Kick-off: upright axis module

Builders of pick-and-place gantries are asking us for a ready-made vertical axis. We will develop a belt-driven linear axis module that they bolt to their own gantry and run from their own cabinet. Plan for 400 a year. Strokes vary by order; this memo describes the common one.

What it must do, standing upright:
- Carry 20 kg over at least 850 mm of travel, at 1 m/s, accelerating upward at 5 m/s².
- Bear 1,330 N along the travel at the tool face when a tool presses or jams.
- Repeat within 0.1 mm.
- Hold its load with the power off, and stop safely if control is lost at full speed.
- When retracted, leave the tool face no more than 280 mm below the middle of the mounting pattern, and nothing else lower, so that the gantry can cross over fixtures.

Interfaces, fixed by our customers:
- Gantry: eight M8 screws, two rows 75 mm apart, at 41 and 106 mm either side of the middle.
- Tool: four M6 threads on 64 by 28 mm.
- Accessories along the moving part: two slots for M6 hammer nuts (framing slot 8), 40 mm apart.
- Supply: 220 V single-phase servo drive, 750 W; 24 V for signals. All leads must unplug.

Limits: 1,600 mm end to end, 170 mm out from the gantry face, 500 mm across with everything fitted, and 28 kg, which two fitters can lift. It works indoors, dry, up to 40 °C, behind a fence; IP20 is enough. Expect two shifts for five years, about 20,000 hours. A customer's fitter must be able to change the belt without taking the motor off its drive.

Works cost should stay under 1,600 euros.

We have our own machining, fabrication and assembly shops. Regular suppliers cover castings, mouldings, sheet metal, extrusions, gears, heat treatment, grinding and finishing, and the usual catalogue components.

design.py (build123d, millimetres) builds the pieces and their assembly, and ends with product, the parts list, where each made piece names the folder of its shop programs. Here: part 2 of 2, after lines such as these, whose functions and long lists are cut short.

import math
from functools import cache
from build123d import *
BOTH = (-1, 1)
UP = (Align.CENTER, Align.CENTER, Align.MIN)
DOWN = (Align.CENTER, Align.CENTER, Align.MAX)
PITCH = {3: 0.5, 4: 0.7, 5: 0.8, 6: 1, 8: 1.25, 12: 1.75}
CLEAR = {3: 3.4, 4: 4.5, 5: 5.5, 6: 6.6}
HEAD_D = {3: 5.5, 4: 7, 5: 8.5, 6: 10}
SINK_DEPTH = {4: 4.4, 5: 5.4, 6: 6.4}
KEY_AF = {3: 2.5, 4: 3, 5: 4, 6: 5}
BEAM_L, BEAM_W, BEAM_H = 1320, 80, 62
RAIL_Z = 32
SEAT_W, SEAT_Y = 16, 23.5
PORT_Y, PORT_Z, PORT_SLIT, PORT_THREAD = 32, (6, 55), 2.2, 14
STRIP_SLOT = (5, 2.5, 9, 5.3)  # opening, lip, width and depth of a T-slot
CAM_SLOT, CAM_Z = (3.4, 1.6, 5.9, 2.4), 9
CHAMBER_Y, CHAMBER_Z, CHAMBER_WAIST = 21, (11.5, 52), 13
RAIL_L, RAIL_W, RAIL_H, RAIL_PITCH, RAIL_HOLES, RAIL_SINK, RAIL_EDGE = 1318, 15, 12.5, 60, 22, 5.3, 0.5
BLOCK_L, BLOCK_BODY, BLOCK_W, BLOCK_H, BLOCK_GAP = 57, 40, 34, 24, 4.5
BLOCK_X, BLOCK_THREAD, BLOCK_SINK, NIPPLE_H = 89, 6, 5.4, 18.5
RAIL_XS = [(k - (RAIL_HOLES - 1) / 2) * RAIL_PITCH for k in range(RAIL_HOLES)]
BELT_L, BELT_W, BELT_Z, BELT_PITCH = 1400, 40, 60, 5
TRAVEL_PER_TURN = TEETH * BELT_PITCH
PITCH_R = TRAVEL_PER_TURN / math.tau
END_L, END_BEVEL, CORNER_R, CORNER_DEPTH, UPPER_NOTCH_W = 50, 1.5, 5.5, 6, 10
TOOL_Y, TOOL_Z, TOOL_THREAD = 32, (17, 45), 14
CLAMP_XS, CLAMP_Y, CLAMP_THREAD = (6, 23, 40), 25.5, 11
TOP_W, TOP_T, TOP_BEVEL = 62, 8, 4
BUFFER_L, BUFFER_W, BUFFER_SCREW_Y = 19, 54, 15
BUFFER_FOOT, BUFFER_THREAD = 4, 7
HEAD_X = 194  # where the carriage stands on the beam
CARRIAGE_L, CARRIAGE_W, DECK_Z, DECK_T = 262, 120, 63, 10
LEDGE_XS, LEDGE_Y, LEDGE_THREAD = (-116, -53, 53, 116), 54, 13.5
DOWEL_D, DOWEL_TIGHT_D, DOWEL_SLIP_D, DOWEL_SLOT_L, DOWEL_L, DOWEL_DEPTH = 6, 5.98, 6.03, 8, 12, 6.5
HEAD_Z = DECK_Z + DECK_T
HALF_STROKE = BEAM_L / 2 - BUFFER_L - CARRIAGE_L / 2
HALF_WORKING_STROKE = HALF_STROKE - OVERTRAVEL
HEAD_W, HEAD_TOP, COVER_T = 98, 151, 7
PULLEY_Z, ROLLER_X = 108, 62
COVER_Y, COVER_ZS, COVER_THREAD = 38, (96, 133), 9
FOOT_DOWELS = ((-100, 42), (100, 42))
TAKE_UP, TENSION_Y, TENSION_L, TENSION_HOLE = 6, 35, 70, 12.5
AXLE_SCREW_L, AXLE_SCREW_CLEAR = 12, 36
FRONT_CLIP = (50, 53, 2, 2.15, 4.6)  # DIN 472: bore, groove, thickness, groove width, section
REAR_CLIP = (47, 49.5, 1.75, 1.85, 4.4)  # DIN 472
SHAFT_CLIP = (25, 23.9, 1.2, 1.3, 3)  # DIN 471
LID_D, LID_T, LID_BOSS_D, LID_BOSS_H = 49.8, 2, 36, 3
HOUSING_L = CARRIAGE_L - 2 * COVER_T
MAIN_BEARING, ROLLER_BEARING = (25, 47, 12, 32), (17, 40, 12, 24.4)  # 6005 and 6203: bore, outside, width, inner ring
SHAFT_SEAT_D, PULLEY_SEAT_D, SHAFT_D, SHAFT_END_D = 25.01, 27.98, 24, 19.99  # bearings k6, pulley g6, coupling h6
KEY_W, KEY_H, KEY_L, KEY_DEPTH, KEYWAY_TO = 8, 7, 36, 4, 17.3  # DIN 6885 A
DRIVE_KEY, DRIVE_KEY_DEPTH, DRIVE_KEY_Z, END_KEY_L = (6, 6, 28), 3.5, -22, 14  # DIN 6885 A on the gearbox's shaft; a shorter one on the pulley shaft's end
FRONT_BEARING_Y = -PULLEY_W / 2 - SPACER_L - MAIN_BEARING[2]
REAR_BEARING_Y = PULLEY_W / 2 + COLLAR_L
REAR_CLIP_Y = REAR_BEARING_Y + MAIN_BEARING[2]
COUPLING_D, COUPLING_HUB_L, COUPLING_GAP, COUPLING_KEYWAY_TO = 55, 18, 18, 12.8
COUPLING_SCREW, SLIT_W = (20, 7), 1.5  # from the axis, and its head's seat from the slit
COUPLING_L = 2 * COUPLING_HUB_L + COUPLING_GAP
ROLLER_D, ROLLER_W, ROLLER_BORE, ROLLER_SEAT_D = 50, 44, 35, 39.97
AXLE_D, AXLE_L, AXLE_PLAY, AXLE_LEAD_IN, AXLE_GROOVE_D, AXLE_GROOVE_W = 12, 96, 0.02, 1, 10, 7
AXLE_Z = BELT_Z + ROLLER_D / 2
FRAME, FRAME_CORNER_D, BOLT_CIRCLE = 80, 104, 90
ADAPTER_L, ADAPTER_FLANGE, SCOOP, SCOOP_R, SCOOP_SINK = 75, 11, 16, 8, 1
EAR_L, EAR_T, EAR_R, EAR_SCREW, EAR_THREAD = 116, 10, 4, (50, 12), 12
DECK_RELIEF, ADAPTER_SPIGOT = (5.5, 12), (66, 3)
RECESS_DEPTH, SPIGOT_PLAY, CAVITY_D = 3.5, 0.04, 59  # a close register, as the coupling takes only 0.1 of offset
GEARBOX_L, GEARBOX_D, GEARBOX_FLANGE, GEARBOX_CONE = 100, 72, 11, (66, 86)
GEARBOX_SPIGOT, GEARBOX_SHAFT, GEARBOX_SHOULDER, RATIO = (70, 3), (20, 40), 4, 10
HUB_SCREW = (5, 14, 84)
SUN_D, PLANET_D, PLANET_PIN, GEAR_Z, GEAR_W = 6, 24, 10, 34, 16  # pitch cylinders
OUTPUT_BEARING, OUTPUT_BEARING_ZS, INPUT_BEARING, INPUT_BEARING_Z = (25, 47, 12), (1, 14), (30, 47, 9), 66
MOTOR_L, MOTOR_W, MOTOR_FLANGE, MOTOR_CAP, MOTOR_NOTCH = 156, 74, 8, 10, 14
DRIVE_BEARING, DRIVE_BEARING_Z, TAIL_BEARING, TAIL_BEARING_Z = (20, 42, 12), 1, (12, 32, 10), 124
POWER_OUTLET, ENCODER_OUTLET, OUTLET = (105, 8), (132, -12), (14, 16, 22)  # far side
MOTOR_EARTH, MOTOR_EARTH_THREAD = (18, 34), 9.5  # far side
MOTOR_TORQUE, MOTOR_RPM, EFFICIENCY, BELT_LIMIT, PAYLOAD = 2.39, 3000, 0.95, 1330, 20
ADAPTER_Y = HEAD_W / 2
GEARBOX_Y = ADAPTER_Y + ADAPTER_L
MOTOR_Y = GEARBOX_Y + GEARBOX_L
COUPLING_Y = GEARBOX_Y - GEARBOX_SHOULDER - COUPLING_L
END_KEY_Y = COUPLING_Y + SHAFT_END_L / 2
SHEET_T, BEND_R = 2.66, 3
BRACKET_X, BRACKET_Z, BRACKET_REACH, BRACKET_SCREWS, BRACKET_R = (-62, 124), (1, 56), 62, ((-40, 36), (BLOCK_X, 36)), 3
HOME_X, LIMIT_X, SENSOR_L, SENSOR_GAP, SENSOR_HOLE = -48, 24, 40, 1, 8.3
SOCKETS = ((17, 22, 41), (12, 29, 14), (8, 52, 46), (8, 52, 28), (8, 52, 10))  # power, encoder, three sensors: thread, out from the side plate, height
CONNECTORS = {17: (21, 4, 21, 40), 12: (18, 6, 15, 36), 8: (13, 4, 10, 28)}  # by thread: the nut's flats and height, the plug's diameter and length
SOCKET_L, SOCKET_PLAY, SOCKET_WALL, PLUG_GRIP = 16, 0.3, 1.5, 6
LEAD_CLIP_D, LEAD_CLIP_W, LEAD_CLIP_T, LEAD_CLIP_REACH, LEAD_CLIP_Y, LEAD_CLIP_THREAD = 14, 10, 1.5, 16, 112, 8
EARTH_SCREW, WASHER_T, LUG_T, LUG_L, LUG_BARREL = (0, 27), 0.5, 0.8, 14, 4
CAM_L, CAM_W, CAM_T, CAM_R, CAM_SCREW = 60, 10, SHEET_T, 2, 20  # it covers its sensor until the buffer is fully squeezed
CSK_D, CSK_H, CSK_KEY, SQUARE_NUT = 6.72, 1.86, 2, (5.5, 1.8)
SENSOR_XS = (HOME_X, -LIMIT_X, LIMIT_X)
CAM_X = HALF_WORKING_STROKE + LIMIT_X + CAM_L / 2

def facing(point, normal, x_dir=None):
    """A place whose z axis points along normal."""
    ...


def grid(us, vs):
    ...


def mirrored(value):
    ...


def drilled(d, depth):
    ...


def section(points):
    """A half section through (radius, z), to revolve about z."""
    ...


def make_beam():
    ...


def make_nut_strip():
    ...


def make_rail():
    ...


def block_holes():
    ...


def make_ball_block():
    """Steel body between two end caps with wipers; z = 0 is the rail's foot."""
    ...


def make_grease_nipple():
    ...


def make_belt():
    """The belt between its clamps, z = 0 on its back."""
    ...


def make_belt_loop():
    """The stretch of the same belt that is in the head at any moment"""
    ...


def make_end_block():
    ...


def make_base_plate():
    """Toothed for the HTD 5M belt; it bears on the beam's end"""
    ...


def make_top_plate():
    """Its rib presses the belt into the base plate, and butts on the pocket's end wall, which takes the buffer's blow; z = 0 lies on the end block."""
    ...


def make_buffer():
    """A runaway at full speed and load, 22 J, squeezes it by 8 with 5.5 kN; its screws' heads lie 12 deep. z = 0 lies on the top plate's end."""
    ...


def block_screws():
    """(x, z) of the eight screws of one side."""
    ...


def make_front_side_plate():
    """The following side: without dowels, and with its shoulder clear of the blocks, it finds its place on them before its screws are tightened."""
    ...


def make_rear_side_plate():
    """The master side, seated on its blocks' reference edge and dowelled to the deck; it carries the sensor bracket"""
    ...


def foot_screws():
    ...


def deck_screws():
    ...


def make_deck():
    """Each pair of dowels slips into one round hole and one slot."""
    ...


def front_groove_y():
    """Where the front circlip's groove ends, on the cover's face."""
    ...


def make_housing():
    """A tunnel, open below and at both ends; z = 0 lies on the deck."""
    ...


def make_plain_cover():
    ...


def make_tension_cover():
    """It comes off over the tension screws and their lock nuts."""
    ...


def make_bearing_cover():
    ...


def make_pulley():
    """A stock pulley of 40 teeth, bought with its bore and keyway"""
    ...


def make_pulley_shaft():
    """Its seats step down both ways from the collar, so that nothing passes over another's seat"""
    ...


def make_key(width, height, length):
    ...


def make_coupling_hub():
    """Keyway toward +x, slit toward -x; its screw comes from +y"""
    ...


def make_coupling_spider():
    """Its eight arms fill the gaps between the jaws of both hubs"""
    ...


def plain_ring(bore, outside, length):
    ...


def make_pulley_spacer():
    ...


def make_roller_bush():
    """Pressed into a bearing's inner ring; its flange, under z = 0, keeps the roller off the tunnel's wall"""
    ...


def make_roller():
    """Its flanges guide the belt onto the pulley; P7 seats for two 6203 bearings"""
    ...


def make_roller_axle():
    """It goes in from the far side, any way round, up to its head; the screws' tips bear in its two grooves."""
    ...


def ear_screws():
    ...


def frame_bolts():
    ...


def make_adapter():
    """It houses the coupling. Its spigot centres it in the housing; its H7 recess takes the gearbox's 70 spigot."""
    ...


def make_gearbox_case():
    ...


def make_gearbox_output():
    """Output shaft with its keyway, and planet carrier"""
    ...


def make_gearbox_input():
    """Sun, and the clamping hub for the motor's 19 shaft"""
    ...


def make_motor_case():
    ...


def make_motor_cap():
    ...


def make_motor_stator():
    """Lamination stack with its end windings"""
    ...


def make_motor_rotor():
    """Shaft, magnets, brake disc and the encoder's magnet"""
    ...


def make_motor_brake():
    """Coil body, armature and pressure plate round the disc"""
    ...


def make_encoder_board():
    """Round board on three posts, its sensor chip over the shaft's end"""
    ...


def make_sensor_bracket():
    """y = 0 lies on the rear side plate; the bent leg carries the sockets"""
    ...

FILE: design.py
def make_cam():
    with BuildPart() as cam:
        with BuildSketch():
            RectangleRounded(CAM_L, CAM_W, CAM_R)
        extrude(amount=CAM_T)
        with Locations(*[(x, 0, CAM_T) for x in mirrored(CAM_SCREW)]):
            CounterSinkHole(CLEAR[3] / 2, CSK_D / 2, counter_sink_angle=90)
    return cam.part


def make_sensor():
    with BuildPart() as sensor:
        Cylinder(8 / 2, SENSOR_L - 4, align=UP)
        Cylinder(3, SENSOR_L, align=UP)
    return sensor.part


def keyed_insert(d):
    """A connector's insert, with the notch for its key."""
    r = d / 2 - SOCKET_WALL
    return Face(Wire.make_circle(r)) - Pos(r, 0) * Face.make_rect(d / 6, d / 8)


def make_socket(d):
    """Keyed panel feed-through, with a fine thread and a socket on each side."""
    insert = keyed_insert(d)
    with BuildPart() as socket:
        Cylinder(d / 2, 2 * SOCKET_L)
        with BuildSketch():
            RegularPolygon(CONNECTORS[d][0] / 2, 6, major_radius=False)
        extrude(amount=4)
        for s in BOTH:
            with BuildSketch(Plane.XY.offset(s * SOCKET_L)):
                add(insert)
            extrude(amount=-s * (PLUG_GRIP + 1), mode=Mode.SUBTRACT)
    return socket.part


def make_plug(d):
    """Moulded on its lead; z = 0 lies on the socket's end, and its ring screws over it."""
    insert, (_, _, outside, length) = keyed_insert(d), CONNECTORS[d]
    ring, grip, boot, back = outside / 2, outside / 2 - 1, d / 3, PLUG_GRIP - length
    with BuildPart() as plug:
        revolve(section([(0, 0), (d / 2, 0), (d / 2, PLUG_GRIP), (ring, PLUG_GRIP), (ring, -PLUG_GRIP), (grip, -PLUG_GRIP), (grip, back + outside / 2),
                         (boot, back), (0, back)]), Axis.Z)
        with BuildSketch():
            add(insert)
        extrude(amount=PLUG_GRIP)
    return plug.part


def make_lead_clip():
    """Rubber-lined P-clip; z = 0 lies on the adapter, and its loop toward +x."""
    outside = LEAD_CLIP_D / 2 + LEAD_CLIP_T
    with BuildPart() as clip:
        with BuildSketch(Plane.XZ):
            with Locations((-LEAD_CLIP_W / 2, 0)):
                Rectangle(LEAD_CLIP_REACH + LEAD_CLIP_W / 2, LEAD_CLIP_T, align=(Align.MIN, Align.MIN))
            with Locations((LEAD_CLIP_REACH, outside)):
                Circle(outside)
                Circle(LEAD_CLIP_D / 2, mode=Mode.SUBTRACT)
        extrude(amount=LEAD_CLIP_W / 2, both=True)
        with Locations((0, 0, LEAD_CLIP_T)):
            add(drilled(CLEAR[4], LEAD_CLIP_T), mode=Mode.SUBTRACT)
    return clip.part


def make_earth_lug():
    """Ring terminal; its barrel points to +x."""
    with BuildPart() as lug:
        Cylinder(4, LUG_T, align=UP)
        Box(LUG_L, LUG_BARREL, LUG_T, align=(Align.MIN, Align.CENTER, Align.MIN))
        Hole(4.3 / 2)
        with Locations(facing((LUG_L, 0, LUG_BARREL / 2 + LUG_T / 2), (1, 0, 0))):
            Cylinder(LUG_BARREL / 2, LUG_L / 2, align=DOWN)
    return lug.part


# ---------------------------------------------------------------- standard parts

@cache
def make_cap_screw(d, length):
    with BuildPart() as screw:
        Cylinder(HEAD_D[d] / 2, d, align=UP)
        Cylinder(d / 2, length, align=DOWN)
        chamfer([screw.edges().sort_by(Axis.Z)[k] for k in (0, -1)], d / 10)
        with BuildSketch(Plane.XY.offset(d)):
            RegularPolygon(KEY_AF[d] / 2, 6, major_radius=False)
        extrude(amount=-0.55 * d, mode=Mode.SUBTRACT)
    return screw.part


def make_set_screw(d, length):
    with BuildPart() as screw:
        Cylinder(d / 2, length, align=DOWN)
        chamfer(screw.edges().sort_by(Axis.Z)[0], 0.6)
        with BuildSketch():
            RegularPolygon(d / 4, 6, major_radius=False)
        extrude(amount=-0.4 * d, mode=Mode.SUBTRACT)
    return screw.part


def make_hex_bolt(d, length, across, height):
    with BuildPart() as bolt:
        Cylinder(d / 2, length, align=DOWN)
        chamfer(bolt.edges().sort_by(Axis.Z)[0], 0.6)
        with BuildSketch():
            RegularPolygon(across / 2, 6, major_radius=False)
        extrude(amount=height)
    return bolt.part


def make_countersunk_screw(length):
    with BuildPart() as screw:
        revolve(section([(0, 0), (0, -length), (1.5, -length), (1.5, -CSK_H), (CSK_D / 2, 0)]), Axis.Z)
        with BuildSketch():
            RegularPolygon(CSK_KEY / 2, 6, major_radius=False)
        extrude(amount=-1.3, mode=Mode.SUBTRACT)
    return screw.part


def make_nut(d, across, height, sides=6):
    with BuildPart() as nut:
        with BuildSketch():
            RegularPolygon(across / 2, sides, major_radius=False, rotation=45 * (sides == 4))
            Circle(d / 2, mode=Mode.SUBTRACT)
        extrude(amount=height)
    return nut.part


def plain_washer(bore, outside, thickness):
    with BuildPart() as washer:
        Cylinder(outside / 2, thickness, align=UP)
        Hole(bore / 2)
    return washer.part


def make_dowel():
    with BuildPart() as dowel:
        Cylinder(DOWEL_D / 2, DOWEL_L, align=UP)
        chamfer(dowel.edges().filter_by(GeomType.CIRCLE), 0.6)
    return dowel.part


def make_circlip(seat, groove, thickness, _, width):
    """An open ring with two eyes, lying in its groove."""
    free = groove + (-2 if groove > seat else 2) * width
    with BuildPart() as clip:
        with BuildSketch():
            Circle(max(groove, free) / 2)
            Circle(min(groove, free) / 2, mode=Mode.SUBTRACT)
            Rectangle(groove, seat / 8, align=(Align.MIN, Align.CENTER), mode=Mode.SUBTRACT)
            with PolarLocations((seat + free) / 4, 2, start_angle=-14, angular_range=56):
                Circle(width / 5, mode=Mode.SUBTRACT)
        extrude(amount=thickness)
    return clip.part


def make_inner_ring(bore, outside, width, land):
    return plain_ring(bore, land, width)


def make_outer_ring(bore, outside, width, land):
    return plain_ring(land + 0.1, outside, width)


if __name__ == "__main__":
    X, Y, Z = Vector(1, 0, 0), Vector(0, 1, 0), Vector(0, 0, 1)
    head, flip = Pos(HEAD_X, 0, 0), Rot(180, 0, 0)
    sides = [Rot(0, 0, 180), Rot(0, 0, 0)]  # near, far
    ends = [turn * Pos(BEAM_L / 2, 0, 0) for turn in sides]  # left, right
    buffers = [end * facing((0, 0, BEAM_H + TOP_T / 2), (-1, 0, 0)) for end in ends]
    flanks = [turn * facing((0, SEAT_Y, RAIL_Z), (0, 1, 0)) for turn in sides]
    blocks = [head * flank * Rot(0, 0, turn) * Pos(BLOCK_X, 0, 0) for flank in flanks for turn in (0, 180)]
    shaft = head * facing((0, 0, PULLEY_Z), (0, 1, 0))
    keyed = shaft * Rot(0, 0, -90)
    hubs = [keyed * Pos(0, 0, COUPLING_Y), keyed * Pos(0, 0, COUPLING_Y + COUPLING_L) * flip]
    rollers = [head * facing((s * ROLLER_X, 0, AXLE_Z), (0, 1, 0)) for s in BOTH]
    roller_bearings = [roller * Rot(turn, 0, 0) * Pos(0, 0, -ROLLER_W / 2) for roller in rollers for turn in (0, 180)]
    covers = [head * turn * facing((HOUSING_L / 2, 0, HEAD_Z), (1, 0, 0)) for turn in sides]
    gearbox, motor = shaft * Pos(0, 0, GEARBOX_Y), shaft * Pos(0, 0, MOTOR_Y)
    bracket = head * Pos(0, CARRIAGE_W / 2, 0)
    cams = [facing((x, BEAM_W / 2, CAM_Z), (0, 1, 0)) for x in mirrored(CAM_X)]
    sockets = [bracket * facing((BRACKET_X[1], y, z), (1, 0, 0)) for _, y, z in SOCKETS]
    plugs, socket_nuts = [place * Pos(0, 0, -SOCKET_L) for place in sockets], [place * Pos(0, 0, -SHEET_T) * flip for place in sockets]
    earths = [bracket * facing((EARTH_SCREW[0], SHEET_T, EARTH_SCREW[1]), (0, 1, 0)), motor * facing((MOTOR_W / 2, *MOTOR_EARTH), (1, 0, 0), (0, 0, -1))]
    lead_clip = shaft * facing((FRAME / 2, -LEAD_CLIP_REACH, LEAD_CLIP_Y), (1, 0, 0))
    sensor_y = BEAM_W / 2 + CAM_T + SENSOR_GAP
    tip_x = ROLLER_X + AXLE_GROOVE_D / 2

    rail, strip, block, nipple, buffer, dowel = make_rail(), make_nut_strip(), make_ball_block(), make_grease_nipple(), make_buffer(), make_dowel()
    end_block, base_plate, top_plate, cam, sensor = make_end_block(), make_base_plate(), make_top_plate(), make_cam(), make_sensor()
    roller, axle, roller_bush, hub = make_roller(), make_roller_axle(), make_roller_bush(), make_coupling_hub()
    main_inner, main_outer = make_inner_ring(*MAIN_BEARING), make_outer_ring(*MAIN_BEARING)
    roller_inner, roller_outer = make_inner_ring(*ROLLER_BEARING), make_outer_ring(*ROLLER_BEARING)
    axle_screw, tension_screw, cam_screw = make_set_screw(6, AXLE_SCREW_L), make_hex_bolt(6, TENSION_L, 10, 4), make_countersunk_screw(6)
    sensor_nut, slot_nut = make_nut(8, *CONNECTORS[8][:2]), make_nut(3, *SQUARE_NUT, sides=4)
    sensor_socket, sensor_plug, earth_washer, earth_lug = make_socket(8), make_plug(8), plain_washer(4.3, 8, WASHER_T), make_earth_lug()
    bearing_clip, shaft_clip, lock_nut = make_circlip(*REAR_CLIP), make_circlip(*SHAFT_CLIP), make_nut(6, 10, 3)
    planet, output_bearing = plain_ring(PLANET_PIN + 0.04, PLANET_D, GEAR_W), plain_ring(*OUTPUT_BEARING)

    assembly = Compound(children=[
        Pos(0, 0, 0) * make_beam(),  # Beam-1
        *[flank * Pos(0, 0, -STRIP_SLOT[1]) * strip for flank in flanks],  # Nut strip
        *[flank * rail for flank in flanks],  # Rail
        *[flank * Pos(x, 0, RAIL_H - RAIL_SINK) * make_cap_screw(4, 14) for flank in flanks for x in RAIL_XS],  # Rail screw
        *[end * end_block for end in ends],  # End block
        *[end * facing((END_L - CORNER_DEPTH, y, z), (1, 0, 0)) * make_cap_screw(5, 55) for end in ends for y, z in grid(mirrored(PORT_Y), PORT_Z)],  # End screw
        *[end * Pos(0, 0, CHAMBER_Z[1]) * base_plate for end in ends],  # Belt base plate
        *[end * Pos(0, 0, BEAM_H) * top_plate for end in ends],  # Top plate
        *[end * Pos(x, y, BEAM_H + TOP_T - SINK_DEPTH[4]) * make_cap_screw(4, 12) for end in ends for x, y in grid(CLAMP_XS, mirrored(CLAMP_Y))],  # Clamp screw
        *[place * buffer for place in buffers],  # Buffer
        *[place * Pos(x, 0, BUFFER_FOOT) * make_cap_screw(3, 10) for place in buffers for x in mirrored(BUFFER_SCREW_Y)],  # Buffer screw
        Pos(0, 0, BELT_Z) * make_belt(),  # Belt-1
        head * make_belt_loop(),  # Belt loop-1
        *[place * cam for place in cams],  # Cam
        *[place * Pos(x, 0, CAM_T) * cam_screw for place in cams for x in mirrored(CAM_SCREW)],  # Cam screw
        *[place * Pos(x, 0, -CAM_SLOT[1] - SQUARE_NUT[1]) * slot_nut for place in cams for x in mirrored(CAM_SCREW)],  # Slot nut
        *[place * block for place in blocks],  # Ball block
        *[place * facing((BLOCK_L / 2, 0, NIPPLE_H), (1, 0, 0)) * nipple for place in blocks],  # Grease nipple
        head * sides[0] * make_front_side_plate(),  # Front side plate-1
        head * sides[1] * make_rear_side_plate(),  # Rear side plate-1
        *[head * turn * facing((x, CARRIAGE_W / 2 - BLOCK_SINK, z), (0, 1, 0)) * make_cap_screw(4, 12) for turn in sides for x, z in block_screws()],  # Block screw
        head * Pos(0, 0, DECK_Z) * make_deck(),  # Deck-1
        *[head * Pos(x, LEDGE_Y, DECK_Z - DOWEL_L / 2) * dowel for x in mirrored(BLOCK_X)],  # Deck dowel
        *[head * Pos(x, y, HEAD_Z - SINK_DEPTH[5]) * make_cap_screw(5, 16) for x, y in deck_screws()],  # Deck screw
        head * Pos(0, 0, HEAD_Z) * make_housing(),  # Head housing-1
        *[head * Pos(x, y, HEAD_Z - DOWEL_L / 2) * dowel for x, y in FOOT_DOWELS],  # Head dowel
        *[head * Pos(x, y, DECK_Z + SINK_DEPTH[5]) * flip * make_cap_screw(5, 16) for x, y in foot_screws()],  # Head screw
        covers[0] * make_tension_cover(),  # Tension cover-1
        covers[1] * make_plain_cover(),  # Plain cover-1
        *[place * Pos(x, z - HEAD_Z, COVER_T - SINK_DEPTH[4]) * make_cap_screw(4, 10) for place in covers for x, z in grid(mirrored(COVER_Y), COVER_ZS)],  # Cover screw
        keyed * make_pulley(),  # Pulley-1
        keyed * make_pulley_shaft(),  # Pulley shaft-1
        keyed * Pos(PULLEY_SEAT_D / 2 - KEY_DEPTH, 0, 0) * make_key(KEY_W, KEY_H, KEY_L),  # Key-1
        keyed * Pos(SHAFT_END_D / 2 - DRIVE_KEY_DEPTH, 0, END_KEY_Y) * make_key(*DRIVE_KEY[:2], END_KEY_L),  # Coupling key-1
        shaft * Pos(0, 0, FRONT_BEARING_Y + MAIN_BEARING[2]) * make_pulley_spacer(),  # Pulley spacer-1
        *[shaft * Pos(0, 0, y) * main_inner for y in (FRONT_BEARING_Y, REAR_BEARING_Y)],  # Pulley bearing inner
        *[shaft * Pos(0, 0, y) * main_outer for y in (FRONT_BEARING_Y, REAR_BEARING_Y)],  # Pulley bearing outer
        *[shaft * Pos(0, 0, y) * shaft_clip for y in (FRONT_BEARING_Y - SHAFT_CLIP[2], REAR_CLIP_Y)],  # Shaft circlip
        *[shaft * Pos(0, 0, y) * bearing_clip for y in (REAR_BEARING_Y - REAR_CLIP[2], REAR_CLIP_Y)],  # Bearing circlip
        shaft * Pos(0, 0, front_groove_y() - FRONT_CLIP[2]) * Rot(0, 0, 180) * make_circlip(*FRONT_CLIP),  # Cover circlip-1
        shaft * Pos(0, 0, front_groove_y() + LID_T) * flip * make_bearing_cover(),  # Bearing cover-1
        *[place * hub for place in hubs],  # Coupling hub
        keyed * Pos(0, 0, COUPLING_Y + COUPLING_L / 2) * make_coupling_spider(),  # Coupling spider-1
        *[place * facing((-COUPLING_SCREW[0], COUPLING_SCREW[1], COUPLING_HUB_L / 2), (0, 1, 0)) * make_cap_screw(6, 20) for place in hubs],  # Pinch screw
        *[place * roller for place in rollers],  # Roller
        *[place * axle for place in rollers],  # Roller axle
        *[place * roller_inner for place in roller_bearings],  # Roller bearing inner
        *[place * roller_outer for place in roller_bearings],  # Roller bearing outer
        *[place * roller_bush for place in roller_bearings],  # Roller bush
        *[head * facing((-tip_x - TENSION_L, y, AXLE_Z), (-1, 0, 0)) * tension_screw for y in mirrored(TENSION_Y)],  # Tension screw
        *[head * facing((-HOUSING_L / 2, y, AXLE_Z), (-1, 0, 0)) * lock_nut for y in mirrored(TENSION_Y)],  # Lock nut
        *[head * facing((tip_x + AXLE_SCREW_L, y, AXLE_Z), (1, 0, 0)) * axle_screw for y in mirrored(TENSION_Y)],  # Axle screw
        shaft * Pos(0, 0, ADAPTER_Y) * make_adapter(),  # Gearbox adapter-1
        *[shaft * Pos(x, y, ADAPTER_Y + EAR_T) * make_cap_screw(6, 20) for x, y in ear_screws()],  # Adapter screw
        gearbox * facing((FRAME / 2, *HUB_SCREW[1:]), (1, 0, 0)) * make_set_screw(12, 10),  # Gearbox plug-1
        gearbox * facing(HUB_SCREW, (1, 0, 0)) * make_cap_screw(5, 14),  # Hub screw-1
        gearbox * make_gearbox_case(),  # Gearbox case-1
        gearbox * make_gearbox_output(),  # Gearbox output-1
        gearbox * Rot(0, 0, -90) * Pos(GEARBOX_SHAFT[0] / 2 - DRIVE_KEY_DEPTH, 0, DRIVE_KEY_Z) * make_key(*DRIVE_KEY),  # Gearbox key-1
        gearbox * make_gearbox_input(),  # Gearbox input-1
        *[gearbox * Pos(0, 0, GEAR_Z) * place * planet for place in PolarLocations((SUN_D + PLANET_D) / 2, 3)],  # Gearbox planet
        *[gearbox * Pos(0, 0, z) * output_bearing for z in OUTPUT_BEARING_ZS],  # Gearbox output bearing
        gearbox * Pos(0, 0, INPUT_BEARING_Z) * plain_ring(*INPUT_BEARING),  # Gearbox input bearing-1
        *[gearbox * Pos(x, y, SCOOP_SINK - ADAPTER_FLANGE) * flip * make_cap_screw(6, 20) for x, y in frame_bolts()],  # Gearbox screw
        motor * make_motor_case(),  # Motor case-1
        motor * Pos(0, 0, MOTOR_L - MOTOR_CAP) * make_motor_cap(),  # Motor cap-1
        motor * make_motor_stator(),  # Motor stator-1
        motor * make_motor_rotor(),  # Motor rotor-1
        motor * make_motor_brake(),  # Motor brake-1
        motor * make_encoder_board(),  # Encoder board-1
        motor * Pos(0, 0, DRIVE_BEARING_Z) * plain_ring(*DRIVE_BEARING),  # Motor front bearing-1
        motor * Pos(0, 0, TAIL_BEARING_Z) * plain_ring(*TAIL_BEARING),  # Motor rear bearing-1
        *[motor * Pos(x, y, MOTOR_FLANGE) * make_cap_screw(6, 18) for x, y in frame_bolts()],  # Motor screw
        bracket * make_sensor_bracket(),  # Sensor bracket-1
        *[bracket * facing((x, SHEET_T, z), (0, 1, 0)) * make_cap_screw(4, 10) for x, z in BRACKET_SCREWS],  # Bracket screw
        *[place * earth_washer for place in earths],  # Earth washer
        *[place * Pos(0, 0, WASHER_T) * earth_lug for place in earths],  # Earth lug
        *[place * Pos(0, 0, WASHER_T + LUG_T) * make_cap_screw(4, 10) for place in earths],  # Earth screw
        lead_clip * make_lead_clip(),  # Lead clip-1
        lead_clip * Pos(0, 0, LEAD_CLIP_T) * make_cap_screw(4, 8),  # Clip screw-1
        *[head * facing((x, sensor_y, CAM_Z), (0, 1, 0)) * sensor for x in SENSOR_XS],  # Sensor
        *[bracket * facing((x, y, CAM_Z), (0, 1, 0)) * sensor_nut for x in SENSOR_XS for y in (-4, SHEET_T)],  # Sensor nut
        sockets[0] * make_socket(17),  # Power socket-1
        socket_nuts[0] * make_nut(17, *CONNECTORS[17][:2]),  # Socket nut-1
        plugs[0] * make_plug(17),  # Power plug-1
        sockets[1] * make_socket(12),  # Signal socket-1
        socket_nuts[1] * make_nut(12, *CONNECTORS[12][:2]),  # Signal nut-1
        plugs[1] * make_plug(12),  # Signal plug-1
        *[place * sensor_socket for place in sockets[2:]],  # Sensor socket
        *[place * sensor_nut for place in socket_nuts[2:]],  # Sensor nut
        *[place * sensor_plug for place in plugs[2:]],  # Sensor plug
    ])

    def copies(name, first, last=None):
        """Names of copies 1 to first, or first to last."""
        return [f"{name}-{k}" for k in (range(first, last + 1) if last else range(1, first + 1))]

    def made(folder, material="aluminium 6061-T6", finish="#b6b8ba anodised aluminium"):
        return {"folder": folder, "material": material, "finish": finish}

    def thread(d, start, end, male=False, pitch=None):
        return {"male": male, "d": d, "pitch": pitch or PITCH[d], "from": list(start), "to": list(end)}

    def unit(name, grams, material="steel", finish="steel", **more):
        return {"bought": name, "grams": grams, "material": material, "finish": finish, **more}

    def screw(size):
        return {"bought": size, "finish": "blackened steel"}

    def socket(d, rating, grams):
        return unit(f"keyed panel feed-through M{d}, {rating}", grams, "brass", "nickel", threads=[thread(d, (0, 0, 0), (0, 0, -SOCKET_L), True, 1)])

    def plug(d, rating, grams):
        return unit(f"keyed plug M{d}, moulded on its lead, {rating}", grams, "PA6", "black plastic", threads=[thread(d, (0, 0, PLUG_GRIP), (0, 0, 0), pitch=1)])

    def put(names, way=None, travel=30, **more):
        names = [names] if isinstance(names, str) else names
        return {"put": names, **({"from": list(way), "travel": travel} if way else {}), **more}

    def at(x, y, z):
        return [HEAD_X + x, y, z]

    GUIDE = "size 15 profile rail ball guide, 1318 rail with two blocks"
    BELT = "HTD 5M open-ended timing belt, 40 wide, polyurethane with high-flex steel cords, for back idlers from 50"
    COUPLING = "backlash-free jaw coupling size 24, 98 Shore A spider, 60 Nm, two short clamping hubs bored 20 H7 with keyways"
    POWER, SIGNAL, SENSING = "7 poles, 630 V 14 A", "8 poles, 30 V 2 A", "3 poles, 30 V 3 A"
    GEARBOX = "planetary gearbox 80 frame 10:1, 20 keyed output shaft, clamping input for a 19 shaft"
    MOTOR = "AC servo motor 80 frame 220 V 750 W 3000 rpm with 24 V brake and 17-bit encoder"
    gearbox_parts = ["Gearbox case-1", "Gearbox output-1", "Gearbox input-1", *copies("Gearbox planet", 3), *copies("Gearbox output bearing", 2), "Gearbox input bearing-1"]
    motor_parts = ["Motor case-1", "Motor cap-1", "Motor stator-1", "Motor rotor-1", "Motor brake-1", "Encoder board-1", "Motor front bearing-1", "Motor rear bearing-1"]
    stroke = [HEAD_X - HALF_STROKE, HEAD_X + HALF_STROKE]
    working = [HEAD_X - HALF_WORKING_STROKE, HEAD_X + HALF_WORKING_STROKE]
    thrust = round(MOTOR_TORQUE * RATIO * EFFICIENCY * 1000 / PITCH_R)
    tool_point = [-BEAM_L / 2 - END_L, 0, sum(TOOL_Z) / 2]
    plug_backs = [list((place * Pos(0, 0, PLUG_GRIP - CONNECTORS[d][3])).position) for place, (d, _, _) in zip(plugs, SOCKETS)]
    lug_ends = [list((place * Pos(LUG_L, 0, WASHER_T + LUG_BARREL / 2 + LUG_T / 2)).position) for place in earths]
    lead_x = FRAME / 2 + LEAD_CLIP_T + LEAD_CLIP_D / 2
    outlets = [at(MOTOR_W / 2 + OUTLET[0] / 2, MOTOR_Y + z - OUTLET[2] / 2, PULLEY_Z + up) for z, up in (POWER_OUTLET, ENCODER_OUTLET)]

    def motor_lead(d, outlet, up, end):
        """Along the gearbox, through the clip, down and into its plug, in bends of three diameters."""
        bend, y, z = 3 * d, end[1], PULLEY_Z + up
        return {"d": d, "finish": "black rubber", "through": [
            ["head", outlet, [0, -1, 0]], ["head", at(lead_x, MOTOR_Y + 30, z), [0, -1, 0]], ["head", at(lead_x, y + bend, z), [0, -1, 0]],
            ["head", at(lead_x, y, z - bend), [0, 0, -1]], ["head", at(lead_x, y, end[2] + bend), [0, 0, -1]], ["head", end, [1, 0, 0]]]}

    def sensor_lead(x, end):
        y = sensor_y + SENSOR_L
        return {"d": 3, "finish": "black rubber", "through": [
            ["head", at(x, y, CAM_Z), [0, 1, 0]], ["head", at(x + end[1] - y, end[1], (CAM_Z + end[2]) / 2), [1, 0, (end[2] - CAM_Z) / 70]], ["head", end, [1, 0, 0]]]}

    def bushed_bearing(k, way):
        return {"group": f"bearing {k}", "steps": [put([f"Roller bearing inner-{k}", f"Roller bearing outer-{k}"]), put(f"Roller bush-{k}", way)]}

    def roller_group(k):
        a, b = 2 * k - 1, 2 * k
        return {"group": f"roller {k}", "steps": [put(f"Roller-{k}"), bushed_bearing(a, -Y), put(f"@bearing {a}", -Y), bushed_bearing(b, Y), put(f"@bearing {b}", Y)]}

    product = {
        "name": "Belt-driven linear axis module with omega drive",
        "yearly": 400,
        "pieces": {
            "Beam": made("beam", "aluminium 6063-T6", "#e4e5e6 anodised aluminium"),
            "Nut strip": made("nut_strip", "mild steel S235", "zinc steel"),
            "End block": made("end_block"),
            "Belt base plate": made("base_plate"),
            "Top plate": made("top_plate"),
            # The buffer is cast polyurethane of 90 Shore A
            "Buffer": made("buffer", "TPU", "#b6b8ba plastic"),
            "Cam": made("cam", "mild steel S235", "zinc steel"),
            "Front side plate": made("front_side_plate"),
            "Rear side plate": made("rear_side_plate"),
            "Deck": made("deck"),
            "Head housing": made("housing"),
            "Tension cover": made("tension_cover"),
            "Plain cover": made("plain_cover"),
            "Bearing cover": made("bearing_cover"),
            "Pulley shaft": made("pulley_shaft", "steel C45", "blackened steel"),
            "Pulley spacer": made("pulley_spacer", "free-cutting steel 11SMnPb30", "blackened steel"),
            "Roller": made("roller"),
            "Roller axle": made("roller_axle", "steel C45", "nickel"),
            "Roller bush": made("roller_bush", "free-cutting steel 11SMnPb30", "blackened steel"),
            "Gearbox adapter": made("adapter"),
            "Sensor bracket": made("sensor_bracket", "mild steel S235", "zinc steel"),
            "Rail": unit(GUIDE, 1600, finish="#c2c4c6 steel"),
            "Ball block": unit(GUIDE, 150, threads=[*[thread(4, (x, y, BLOCK_H), (x, y, BLOCK_H - BLOCK_THREAD)) for x, y in block_holes()],
                                                    thread(4, (BLOCK_L / 2, 0, NIPPLE_H), (BLOCK_L / 2 - 6, 0, NIPPLE_H))]),
            "Grease nipple": unit("grease nipple M4", 2, finish="zinc steel", threads=[thread(4, (0, 0, 0), (0, 0, -4), True)]),
            # One belt, about 1505 long, runs from clamp to clamp. Belt is its straight run and Belt loop its omega in the head
            "Belt": unit(BELT, 230, "TPU", "white plastic"),
            "Belt loop": unit(BELT, 20, "TPU", "white plastic"),
            "Pulley": unit("timing pulley HTD 40-5M, steel, 44 wide, without flanges, bore 28 H7 with 8 keyway", 750, finish="blackened steel"),
            "Coupling hub": unit(COUPLING, 110, "aluminium", "aluminium", threads=[
                thread(6, (-COUPLING_SCREW[0], -SLIT_W / 2, COUPLING_HUB_L / 2), (-COUPLING_SCREW[0], -15, COUPLING_HUB_L / 2))]),
            "Coupling spider": unit(COUPLING, 17, "TPU", "red plastic"),
            "Pulley bearing inner": {"bought": "BEARING 6005"},
            "Pulley bearing outer": {"bought": "BEARING 6005"},
            # The rollers' bearings are ordered as 6203-2RS C3, as both of their rings are pressed.
            "Roller bearing inner": {"bought": "BEARING 6203"},
            "Roller bearing outer": {"bought": "BEARING 6203"},
            "Key": unit("parallel key DIN 6885 A 8x7x36", 15),
            "Gearbox key": unit("parallel key DIN 6885 A 6x6x28", 8),
            "Coupling key": unit("parallel key DIN 6885 A 6x6x14", 4),
            "Shaft circlip": unit("circlip DIN 471 25x1.2", 2, "spring steel", "blackened steel", flexible=True),
            "Bearing circlip": unit("circlip DIN 472 47x1.75", 7, "spring steel", "blackened steel", flexible=True),
            "Cover circlip": unit("circlip DIN 472 50x2", 9, "spring steel", "blackened steel", flexible=True),
            "Gearbox case": unit(GEARBOX, 1150, "aluminium", "aluminium", threads=[
                *[thread(6, (x, y, a), (x, y, b)) for x, y in frame_bolts() for a, b in ((0, GEARBOX_FLANGE), (GEARBOX_L, GEARBOX_L - GEARBOX_FLANGE - 1))],
                thread(12, (FRAME / 2, *HUB_SCREW[1:]), (FRAME / 2 - 14, *HUB_SCREW[1:]))]),
            "Gearbox output": unit(GEARBOX, 340),
            "Gearbox input": unit(GEARBOX, 200, threads=[thread(5, (-SLIT_W / 2, *HUB_SCREW[1:]), (-12, *HUB_SCREW[1:]))]),
            "Gearbox planet": unit(GEARBOX, 45),
            "Gearbox output bearing": unit(GEARBOX, 80),
            "Gearbox input bearing": unit(GEARBOX, 45),
            "Motor case": unit(MOTOR, 830, "aluminium", "#c8c9cb anodised aluminium", threads=[
                thread(4, (MOTOR_W / 2, *MOTOR_EARTH), (MOTOR_W / 2 - MOTOR_EARTH_THREAD, *MOTOR_EARTH))]),
            "Motor cap": unit(MOTOR, 40, "PA6", "black plastic"),
            "Motor stator": unit(MOTOR, 1000, finish="copper"),
            "Motor rotor": unit(MOTOR, 700),
            "Motor brake": unit(MOTOR, 410, finish="blackened steel"),
            "Encoder board": unit(MOTOR, 15, "FR4", "green plastic"),
            "Motor front bearing": unit(MOTOR, 70),
            "Motor rear bearing": unit(MOTOR, 35),
            "Sensor": unit("inductive sensor M8x1 PNP 24 V 10 mA, 2 mm range", 15, finish="nickel", threads=[thread(8, (0, 0, 0), (0, 0, SENSOR_L - 4), True, 1)]),
            "Power socket": socket(17, POWER, 45),
            "Signal socket": socket(12, SIGNAL, 22),
            "Sensor socket": socket(8, SENSING, 10),
            "Power plug": plug(17, POWER, 30),
            "Signal plug": plug(12, SIGNAL, 14),
            "Sensor plug": plug(8, SENSING, 5),
            "Socket nut": unit("lock nut M17x1", 5, "brass", "nickel", threads=[thread(17, (0, 0, 0), (0, 0, CONNECTORS[17][1]), pitch=1)]),
            "Signal nut": {"bought": "ISO4035 M12x1"},
            "Lead clip": unit("rubber-lined P-clip 14, 10 wide, for M4", 4, finish="zinc steel"),
            "Slot nut": unit("square nut DIN 562 M3", 0.4, finish="zinc steel", threads=[thread(3, (0, 0, 0), (0, 0, SQUARE_NUT[1]))]),
            "Earth lug": unit("crimp ring terminal M4 for 1.5 mm2", 1, "copper", "nickel"),
            "Earth washer": unit("toothed lock washer DIN 6797 M4", 0.2, "spring steel", "zinc steel"),
            "Earth screw": {"bought": "ISO4762 M4x10", "finish": "zinc steel"},
            "Lock nut": {"bought": "ISO4035 M6"},
            "Sensor nut": {"bought": "ISO4035 M8x1"},
            "Deck dowel": {"bought": "ISO2338 6x12"},
            "Head dowel": {"bought": "ISO2338 6x12"},
            # The tension screws have lock nuts and the earth screws toothed washers; all other screws are set with medium thread locker.
            "Rail screw": screw("ISO4762 M4x14"),
            "Block screw": screw("ISO4762 M4x12"),
            "End screw": screw("ISO4762 M5x55"),
            "Clamp screw": screw("ISO4762 M4x12"),

            "Deck screw": screw("ISO4762 M5x16"),
            "Head screw": screw("ISO4762 M5x16"),
            "Cover screw": screw("ISO4762 M4x10"),
            "Bracket screw": screw("ISO4762 M4x10"),
            "Hub screw": screw("ISO4762 M5x14"),
            "Buffer screw": screw("ISO4762 M3x10"),
            "Clip screw": screw("ISO4762 M4x8"),
            "Pinch screw": screw("ISO4762 M6x20"),
            "Adapter screw": screw("ISO4762 M6x20"),
            "Gearbox screw": screw("ISO4762 M6x20"),
            "Motor screw": screw("ISO4762 M6x18"),
            "Cam screw": screw("ISO10642 M3x6"),
            "Axle screw": screw("ISO4026 M6x12"),
            "Gearbox plug": screw("ISO4026 M12x10"),
            "Tension screw": {"bought": "ISO4017 M6x70", "finish": "zinc steel"},
        },
        "tolerances": {
            # Both seats are 40 P7: the outer rings turn under the belt's pull, and stay tight in the warm aluminium.
            "Roller": {"features": [{"at": [ROLLER_SEAT_D / 2, 0, z], "size": "JS7"} for z in mirrored((ROLLER_W - ROLLER_BEARING[2]) / 2)]},
            # The spigot runs true to the gearbox's recess.
            "Gearbox adapter": {"datums": [[0, -(FRAME + GEARBOX_SPIGOT[0]) / 4, ADAPTER_L], [GEARBOX_SPIGOT[0] / 2, 0, ADAPTER_L - RECESS_DEPTH / 2]],
                                "features": [{"at": [(ADAPTER_SPIGOT[0] - SPIGOT_PLAY) / 2, 0, -ADAPTER_SPIGOT[1] / 2], "size": "JS7", "position": 0.03}]},
        },
        "bodies": {
            "head": ["Head housing-1"],
            "beam": ["Beam-1", "Belt-1", *copies("Nut strip", 2), *copies("Rail", 2), *copies("Rail screw", 2 * RAIL_HOLES), *copies("End block", 2),
                     *copies("End screw", 8), *copies("Belt base plate", 2), *copies("Top plate", 2), *copies("Clamp screw", 12), *copies("Buffer", 2),
                     *copies("Buffer screw", 4), *copies("Cam", 2), *copies("Cam screw", 4), *copies("Slot nut", 4)],
            "pulley": ["Pulley-1", "Pulley shaft-1", "Key-1", "Pulley spacer-1", *copies("Pulley bearing inner", 2), *copies("Shaft circlip", 2), "Coupling key-1",
                       *copies("Coupling hub", 2), "Coupling spider-1", *copies("Pinch screw", 2), "Gearbox key-1", "Gearbox output-1", *copies("Gearbox planet", 3)],
            "rotor": ["Motor rotor-1", "Gearbox input-1", "Hub screw-1"],
            "tension roller": ["Roller-1", *copies("Roller bearing outer", 1, 2)],
            "fixed roller": ["Roller-2", *copies("Roller bearing outer", 3, 4)],
        },
        "joins": [
            *[[f"Pulley bearing inner-{k}", "Pulley shaft-1", "press"] for k in (1, 2)],
            *[[f"Roller bearing outer-{k}", f"Roller-{(k + 1) // 2}", "press"] for k in (1, 2, 3, 4)],
            *[[f"Roller bush-{k}", f"Roller bearing inner-{k}", "press"] for k in (1, 2, 3, 4)],
            # The pulley slides onto its seat; the key drives it, collar and spacer hold it, and retaining compound takes out the play.
            ["Pulley-1", "Pulley shaft-1", "glue"],
            *[[f"Deck dowel-{k}", "Rear side plate-1", "press"] for k in (1, 2)],
            *[[f"Head dowel-{k}", "Head housing-1", "press"] for k in (1, 2)],
            # The circlips are set into their grooves with pliers
            *[[f"Shaft circlip-{k}", "Pulley shaft-1", "snap"] for k in (1, 2)],
            *[[f"Bearing circlip-{k}", "Head housing-1", "snap"] for k in (1, 2)],
            ["Cover circlip-1", "Head housing-1", "snap"],
            # Each hub's clamp holds about 60 Nm without play, and a key backs it up.
            ["Coupling hub-1", "Pulley shaft-1", "clamp"],
            ["Coupling hub-2", "Gearbox output-1", "clamp"],
            ["Gearbox input-1", "Motor rotor-1", "clamp"],
        ],
        "joints": [
            # It runs 1020 from buffer to buffer; the working stroke, between the limit sensors' signals, is 950.
            {"name": "slide", "type": "slide", "on": "head", "moves": "beam", "at": at(0, 0, RAIL_Z), "axis": [1, 0, 0], "range": stroke},
            {"name": "pulley", "type": "hinge", "on": "head", "moves": "pulley", "at": at(0, 0, PULLEY_Z), "axis": [0, 1, 0]},
            {"name": "rotor", "type": "hinge", "on": "head", "moves": "rotor", "at": at(0, MOTOR_Y, PULLEY_Z), "axis": [0, 1, 0]},
            # Its axle is set 6 either way in the slots, which takes up 10 of belt, and is then locked; it stands as fixed at the middle
            {"name": "tension roller", "type": "hinge", "on": "head", "moves": "tension roller", "at": at(-ROLLER_X, 0, AXLE_Z), "axis": [0, 1, 0]},
            {"name": "fixed roller", "type": "hinge", "on": "head", "moves": "fixed roller", "at": at(ROLLER_X, 0, AXLE_Z), "axis": [0, 1, 0]},
        ],
        "stops": [{"joint": "slide", "at": stroke[0], "between": ["Buffer-2", "Deck-1"]}, {"joint": "slide", "at": stroke[1], "between": ["Buffer-1", "Deck-1"]}],
        "couples": [
            {"follows": "tension roller", "drive": "slide", "between": ["Roller-1", "Belt-1"], "friction": True},
            {"follows": "fixed roller", "drive": "slide", "between": ["Roller-2", "Belt-1"], "friction": True},
            {"follows": "pulley", "drive": "slide", "ratio": 360 / TRAVEL_PER_TURN, "between": ["Pulley-1", "Belt-1"], "belt": "Belt loop-1"},
            {"follows": "rotor", "drive": "pulley", "ratio": RATIO, "between": ["Gearbox input-1", "Gearbox planet-1"], "unit": True},
        ],
        "drives": [{"joint": "slide", "by": ["Motor stator-1", "Motor rotor-1"], "rated": thrust, "peak": BELT_LIMIT,
                    "speed": MOTOR_RPM / RATIO / 60 * TRAVEL_PER_TURN, "brake": True}],
        # The payload is rated with the beam upright; the belt is set to 1300 N, so that its slack side never lifts.
        "tools": [{"on": "End block-1", "at": tool_point, "payload_kg": PAYLOAD}],
        # The servo drive stands in a cabinet; its cables plug into the five sockets, and its stop button removes torque and closes the brake.
        # The drive guards the motor against overload and limits its torque to what the belt bears; the cabinet fuses its mains at 10 A and the 24 V at 2 A.
        # 220 V three-phase from the drive, 4 A rated and 13.5 A peak: motor U, V, W and earth, by the power socket, its plug and the 8 mm lead (1 mm2 cores).
        # Earth: from the power socket's leading pin to the motor's case, and from the case's earth screw by a wire of its own to that of bracket and carriage.
        # 24 V, 0.5 A from the drive's brake relay: the brake, by two more cores of that socket and lead.
        # 5 V, 0.2 A from the drive: the encoder, with its data pair and battery pair, by the signal socket, its plug and the 6 mm lead.
        # 24 V, 0.1 A from the cabinet: the home sensor and both limit sensors, to three drive inputs, each by its own 3 mm lead, plug and socket.
        "cables": [
            motor_lead(8, outlets[0], 3, plug_backs[0]),
            motor_lead(6, outlets[1], -4, plug_backs[1]),
            {"d": 3, "finish": "green plastic", "through": [
                ["head", lug_ends[1], [0, -1, 0]], ["head", at(43, MOTOR_Y - 4, 94), [0, -1, 0.3]], ["head", at(44, 150, 107), [0, -1, 0]],
                ["head", at(44, LEAD_CLIP_Y - LEAD_CLIP_W / 2, 107), [0, -1, 0]], ["head", at(43, 96, 94), [0, 0, -1]], ["head", at(43, 92, 62), [0, -0.4, -1]],
                ["head", lug_ends[0], [-1, 0, 0]]]},
            *[sensor_lead(x, end) for x, end in zip(SENSOR_XS, plug_backs[2:])],
        ],
        "order": [
            {"group": "drive head", "steps": [
                put("Head housing-1"),
                put("Bearing circlip-1", Y),
                put("Pulley-1", -Z, 80),
                {"group": "shaft", "steps": [
                    put("Pulley shaft-1"),
                    put(["Pulley bearing inner-2", "Pulley bearing outer-2"], Y, 60),
                    put("Shaft circlip-2", Y, 50),
                    put("Key-1", Z), put("Coupling key-1", Z)]},
                put("@shaft", Y, 100),
                put("Bearing circlip-2", Y, 50),
                put("Pulley spacer-1", -Y),
                put(["Pulley bearing inner-1", "Pulley bearing outer-1"], -Y),
                put("Shaft circlip-1", -Y),
                put("Bearing cover-1", -Y),
                put("Cover circlip-1", -Y),
                # The belt's middle is laid over the pulley while the tunnel is open, and the rollers slide in behind it from both ends.
                put("Belt loop-1", in_place="threaded"),
                roller_group(1), put("@roller 1", -X, 100), put("Roller axle-1", Y, 100),
                *[step for k in (1, 2) for step in (
                    {"group": f"tensioner {k}", "steps": [put(f"Tension screw-{k}"), put(f"Lock nut-{k}", X, 70)]}, put(f"@tensioner {k}", -X, 70))],
                roller_group(2), put("@roller 2", X, 100), put("Roller axle-2", Y, 100),
                put(copies("Axle screw", 2), X, 70),
                put(copies("Head dowel", 2), -Z),
                put("Deck-1", -Z),
                put(copies("Head screw", 8), -Z)]},
            put("Beam-1"),
            put(copies("Nut strip", 2), X, BEAM_L),
            put(copies("Slot nut", 1, 2), -X, 160), put(copies("Slot nut", 3, 4), X, 160),
            put(copies("Cam", 2), Y), put(copies("Cam screw", 4), Y),
            # Each rail is clamped down on its shoulder while its screws are tightened from the middle outward.
            put("Rail-2", Y), put(copies("Rail screw", RAIL_HOLES + 1, 2 * RAIL_HOLES), Y),
            put("Rail-1", -Y), put(copies("Rail screw", RAIL_HOLES), -Y),
            put(copies("Ball block", 4), X, 600),
            put(["Grease nipple-1", "Grease nipple-4"], -X), put(["Grease nipple-2", "Grease nipple-3"], X),
            put("Rear side plate-1", Y), put(copies("Block screw", 9, 16), Y),
            put("End block-1", -X), put(copies("End screw", 4), -X, 60),
            put("End block-2", X), put(copies("End screw", 5, 8), X, 60),
            put(copies("Belt base plate", 2), Z),
            put(copies("Deck dowel", 2), Z),
            # The belt's two tails hang out of the deck's window, and are laid along the channel as the head comes down.
            put("@drive head", Z),
            put("Belt-1", in_place="threaded"),
            put(copies("Deck screw", 5, 8), Z, 90),
            put("Front side plate-1", -Y), put(copies("Deck screw", 4), Z, 90), put(copies("Block screw", 8), -Y),
            # The belt is clamped slack, each top plate pushed out against its pocket's end wall.
            # Then the tension screws are driven in and their nuts locked, before the covers go on
            put(copies("Top plate", 2), Z), put(copies("Clamp screw", 12), Z),
            put("Buffer-1", X), put(copies("Buffer screw", 2), X), put("Buffer-2", -X), put(copies("Buffer screw", 3, 4), -X),
            put("Tension cover-1", -X), put(copies("Cover screw", 4), -X),
            put("Plain cover-1", X), put(copies("Cover screw", 5, 8), X),
            # Both hubs are clamped in the open, each against its shaft's shoulder; the gearbox then plugs in, while the beam is nudged until the jaws mesh.
            put("Coupling hub-1", Y, 40), put("Pinch screw-1", X, 45),
            {"group": "gearbox", "steps": [
                put(gearbox_parts), put("Gearbox key-1", Z), put("Coupling hub-2", -Y, 40), put("Pinch screw-2", -X, 45), put("Coupling spider-1", -Y),
                put("Gearbox adapter-1", -Y, 50), put(copies("Gearbox screw", 4), -Y, 25)]},
            put("@gearbox", Y, 90),
            put(copies("Adapter screw", 4), Y),
            put(motor_parts, Y, 50),
            put(copies("Motor screw", 4), Y, 160),
            put("Hub screw-1", X, 55), put("Gearbox plug-1", X),
            {"group": "bracket", "steps": [
                put("Sensor bracket-1"),
                put(["Power socket-1", "Signal socket-1", *copies("Sensor socket", 3)], X), put(["Socket nut-1", "Signal nut-1", *copies("Sensor nut", 7, 9)], -X, 20),
                put(copies("Sensor", 3), Y), put(copies("Sensor nut", 6)[0::2], -Y), put(copies("Sensor nut", 6)[1::2], Y)]},
            put("@bracket", Y, 40),
            put(copies("Bracket screw", 2), Y),
            *[put(f"Earth {name}-{k}", way) for k, way in ((1, Y), (2, X)) for name in ("washer", "lug", "screw")],
            put(["Power plug-1", "Signal plug-1", *copies("Sensor plug", 3)], -X, 15),
            put("Lead clip-1", X), put("Clip screw-1", X),
        ],
        "show": [{"move": {"slide": working[1] - 5}, "seconds": 1.6}, {"move": {"slide": working[0] + 5}, "seconds": 2.2},
                 {"move": {"slide": HEAD_X}, "seconds": 1.3}, {"move": {"slide": 0}, "seconds": 0.9}],
        # The axis works inside a gantry's fence, which keeps hands from the gaps between carriage and end blocks.
        "stands": False,
        "mounted": ["Head housing-1"],
        "spec": {"grams": 22000, "volts": 220, "watts": 750, "ip": 20,
                 "loads": [{"on": "End block-1", "newtons": BELT_LIMIT, "way": [1, 0, 0], "at": tool_point},
                           {"joint": "pulley", "newton_metres": round(BELT_LIMIT * PITCH_R / 1000)}]},
    }
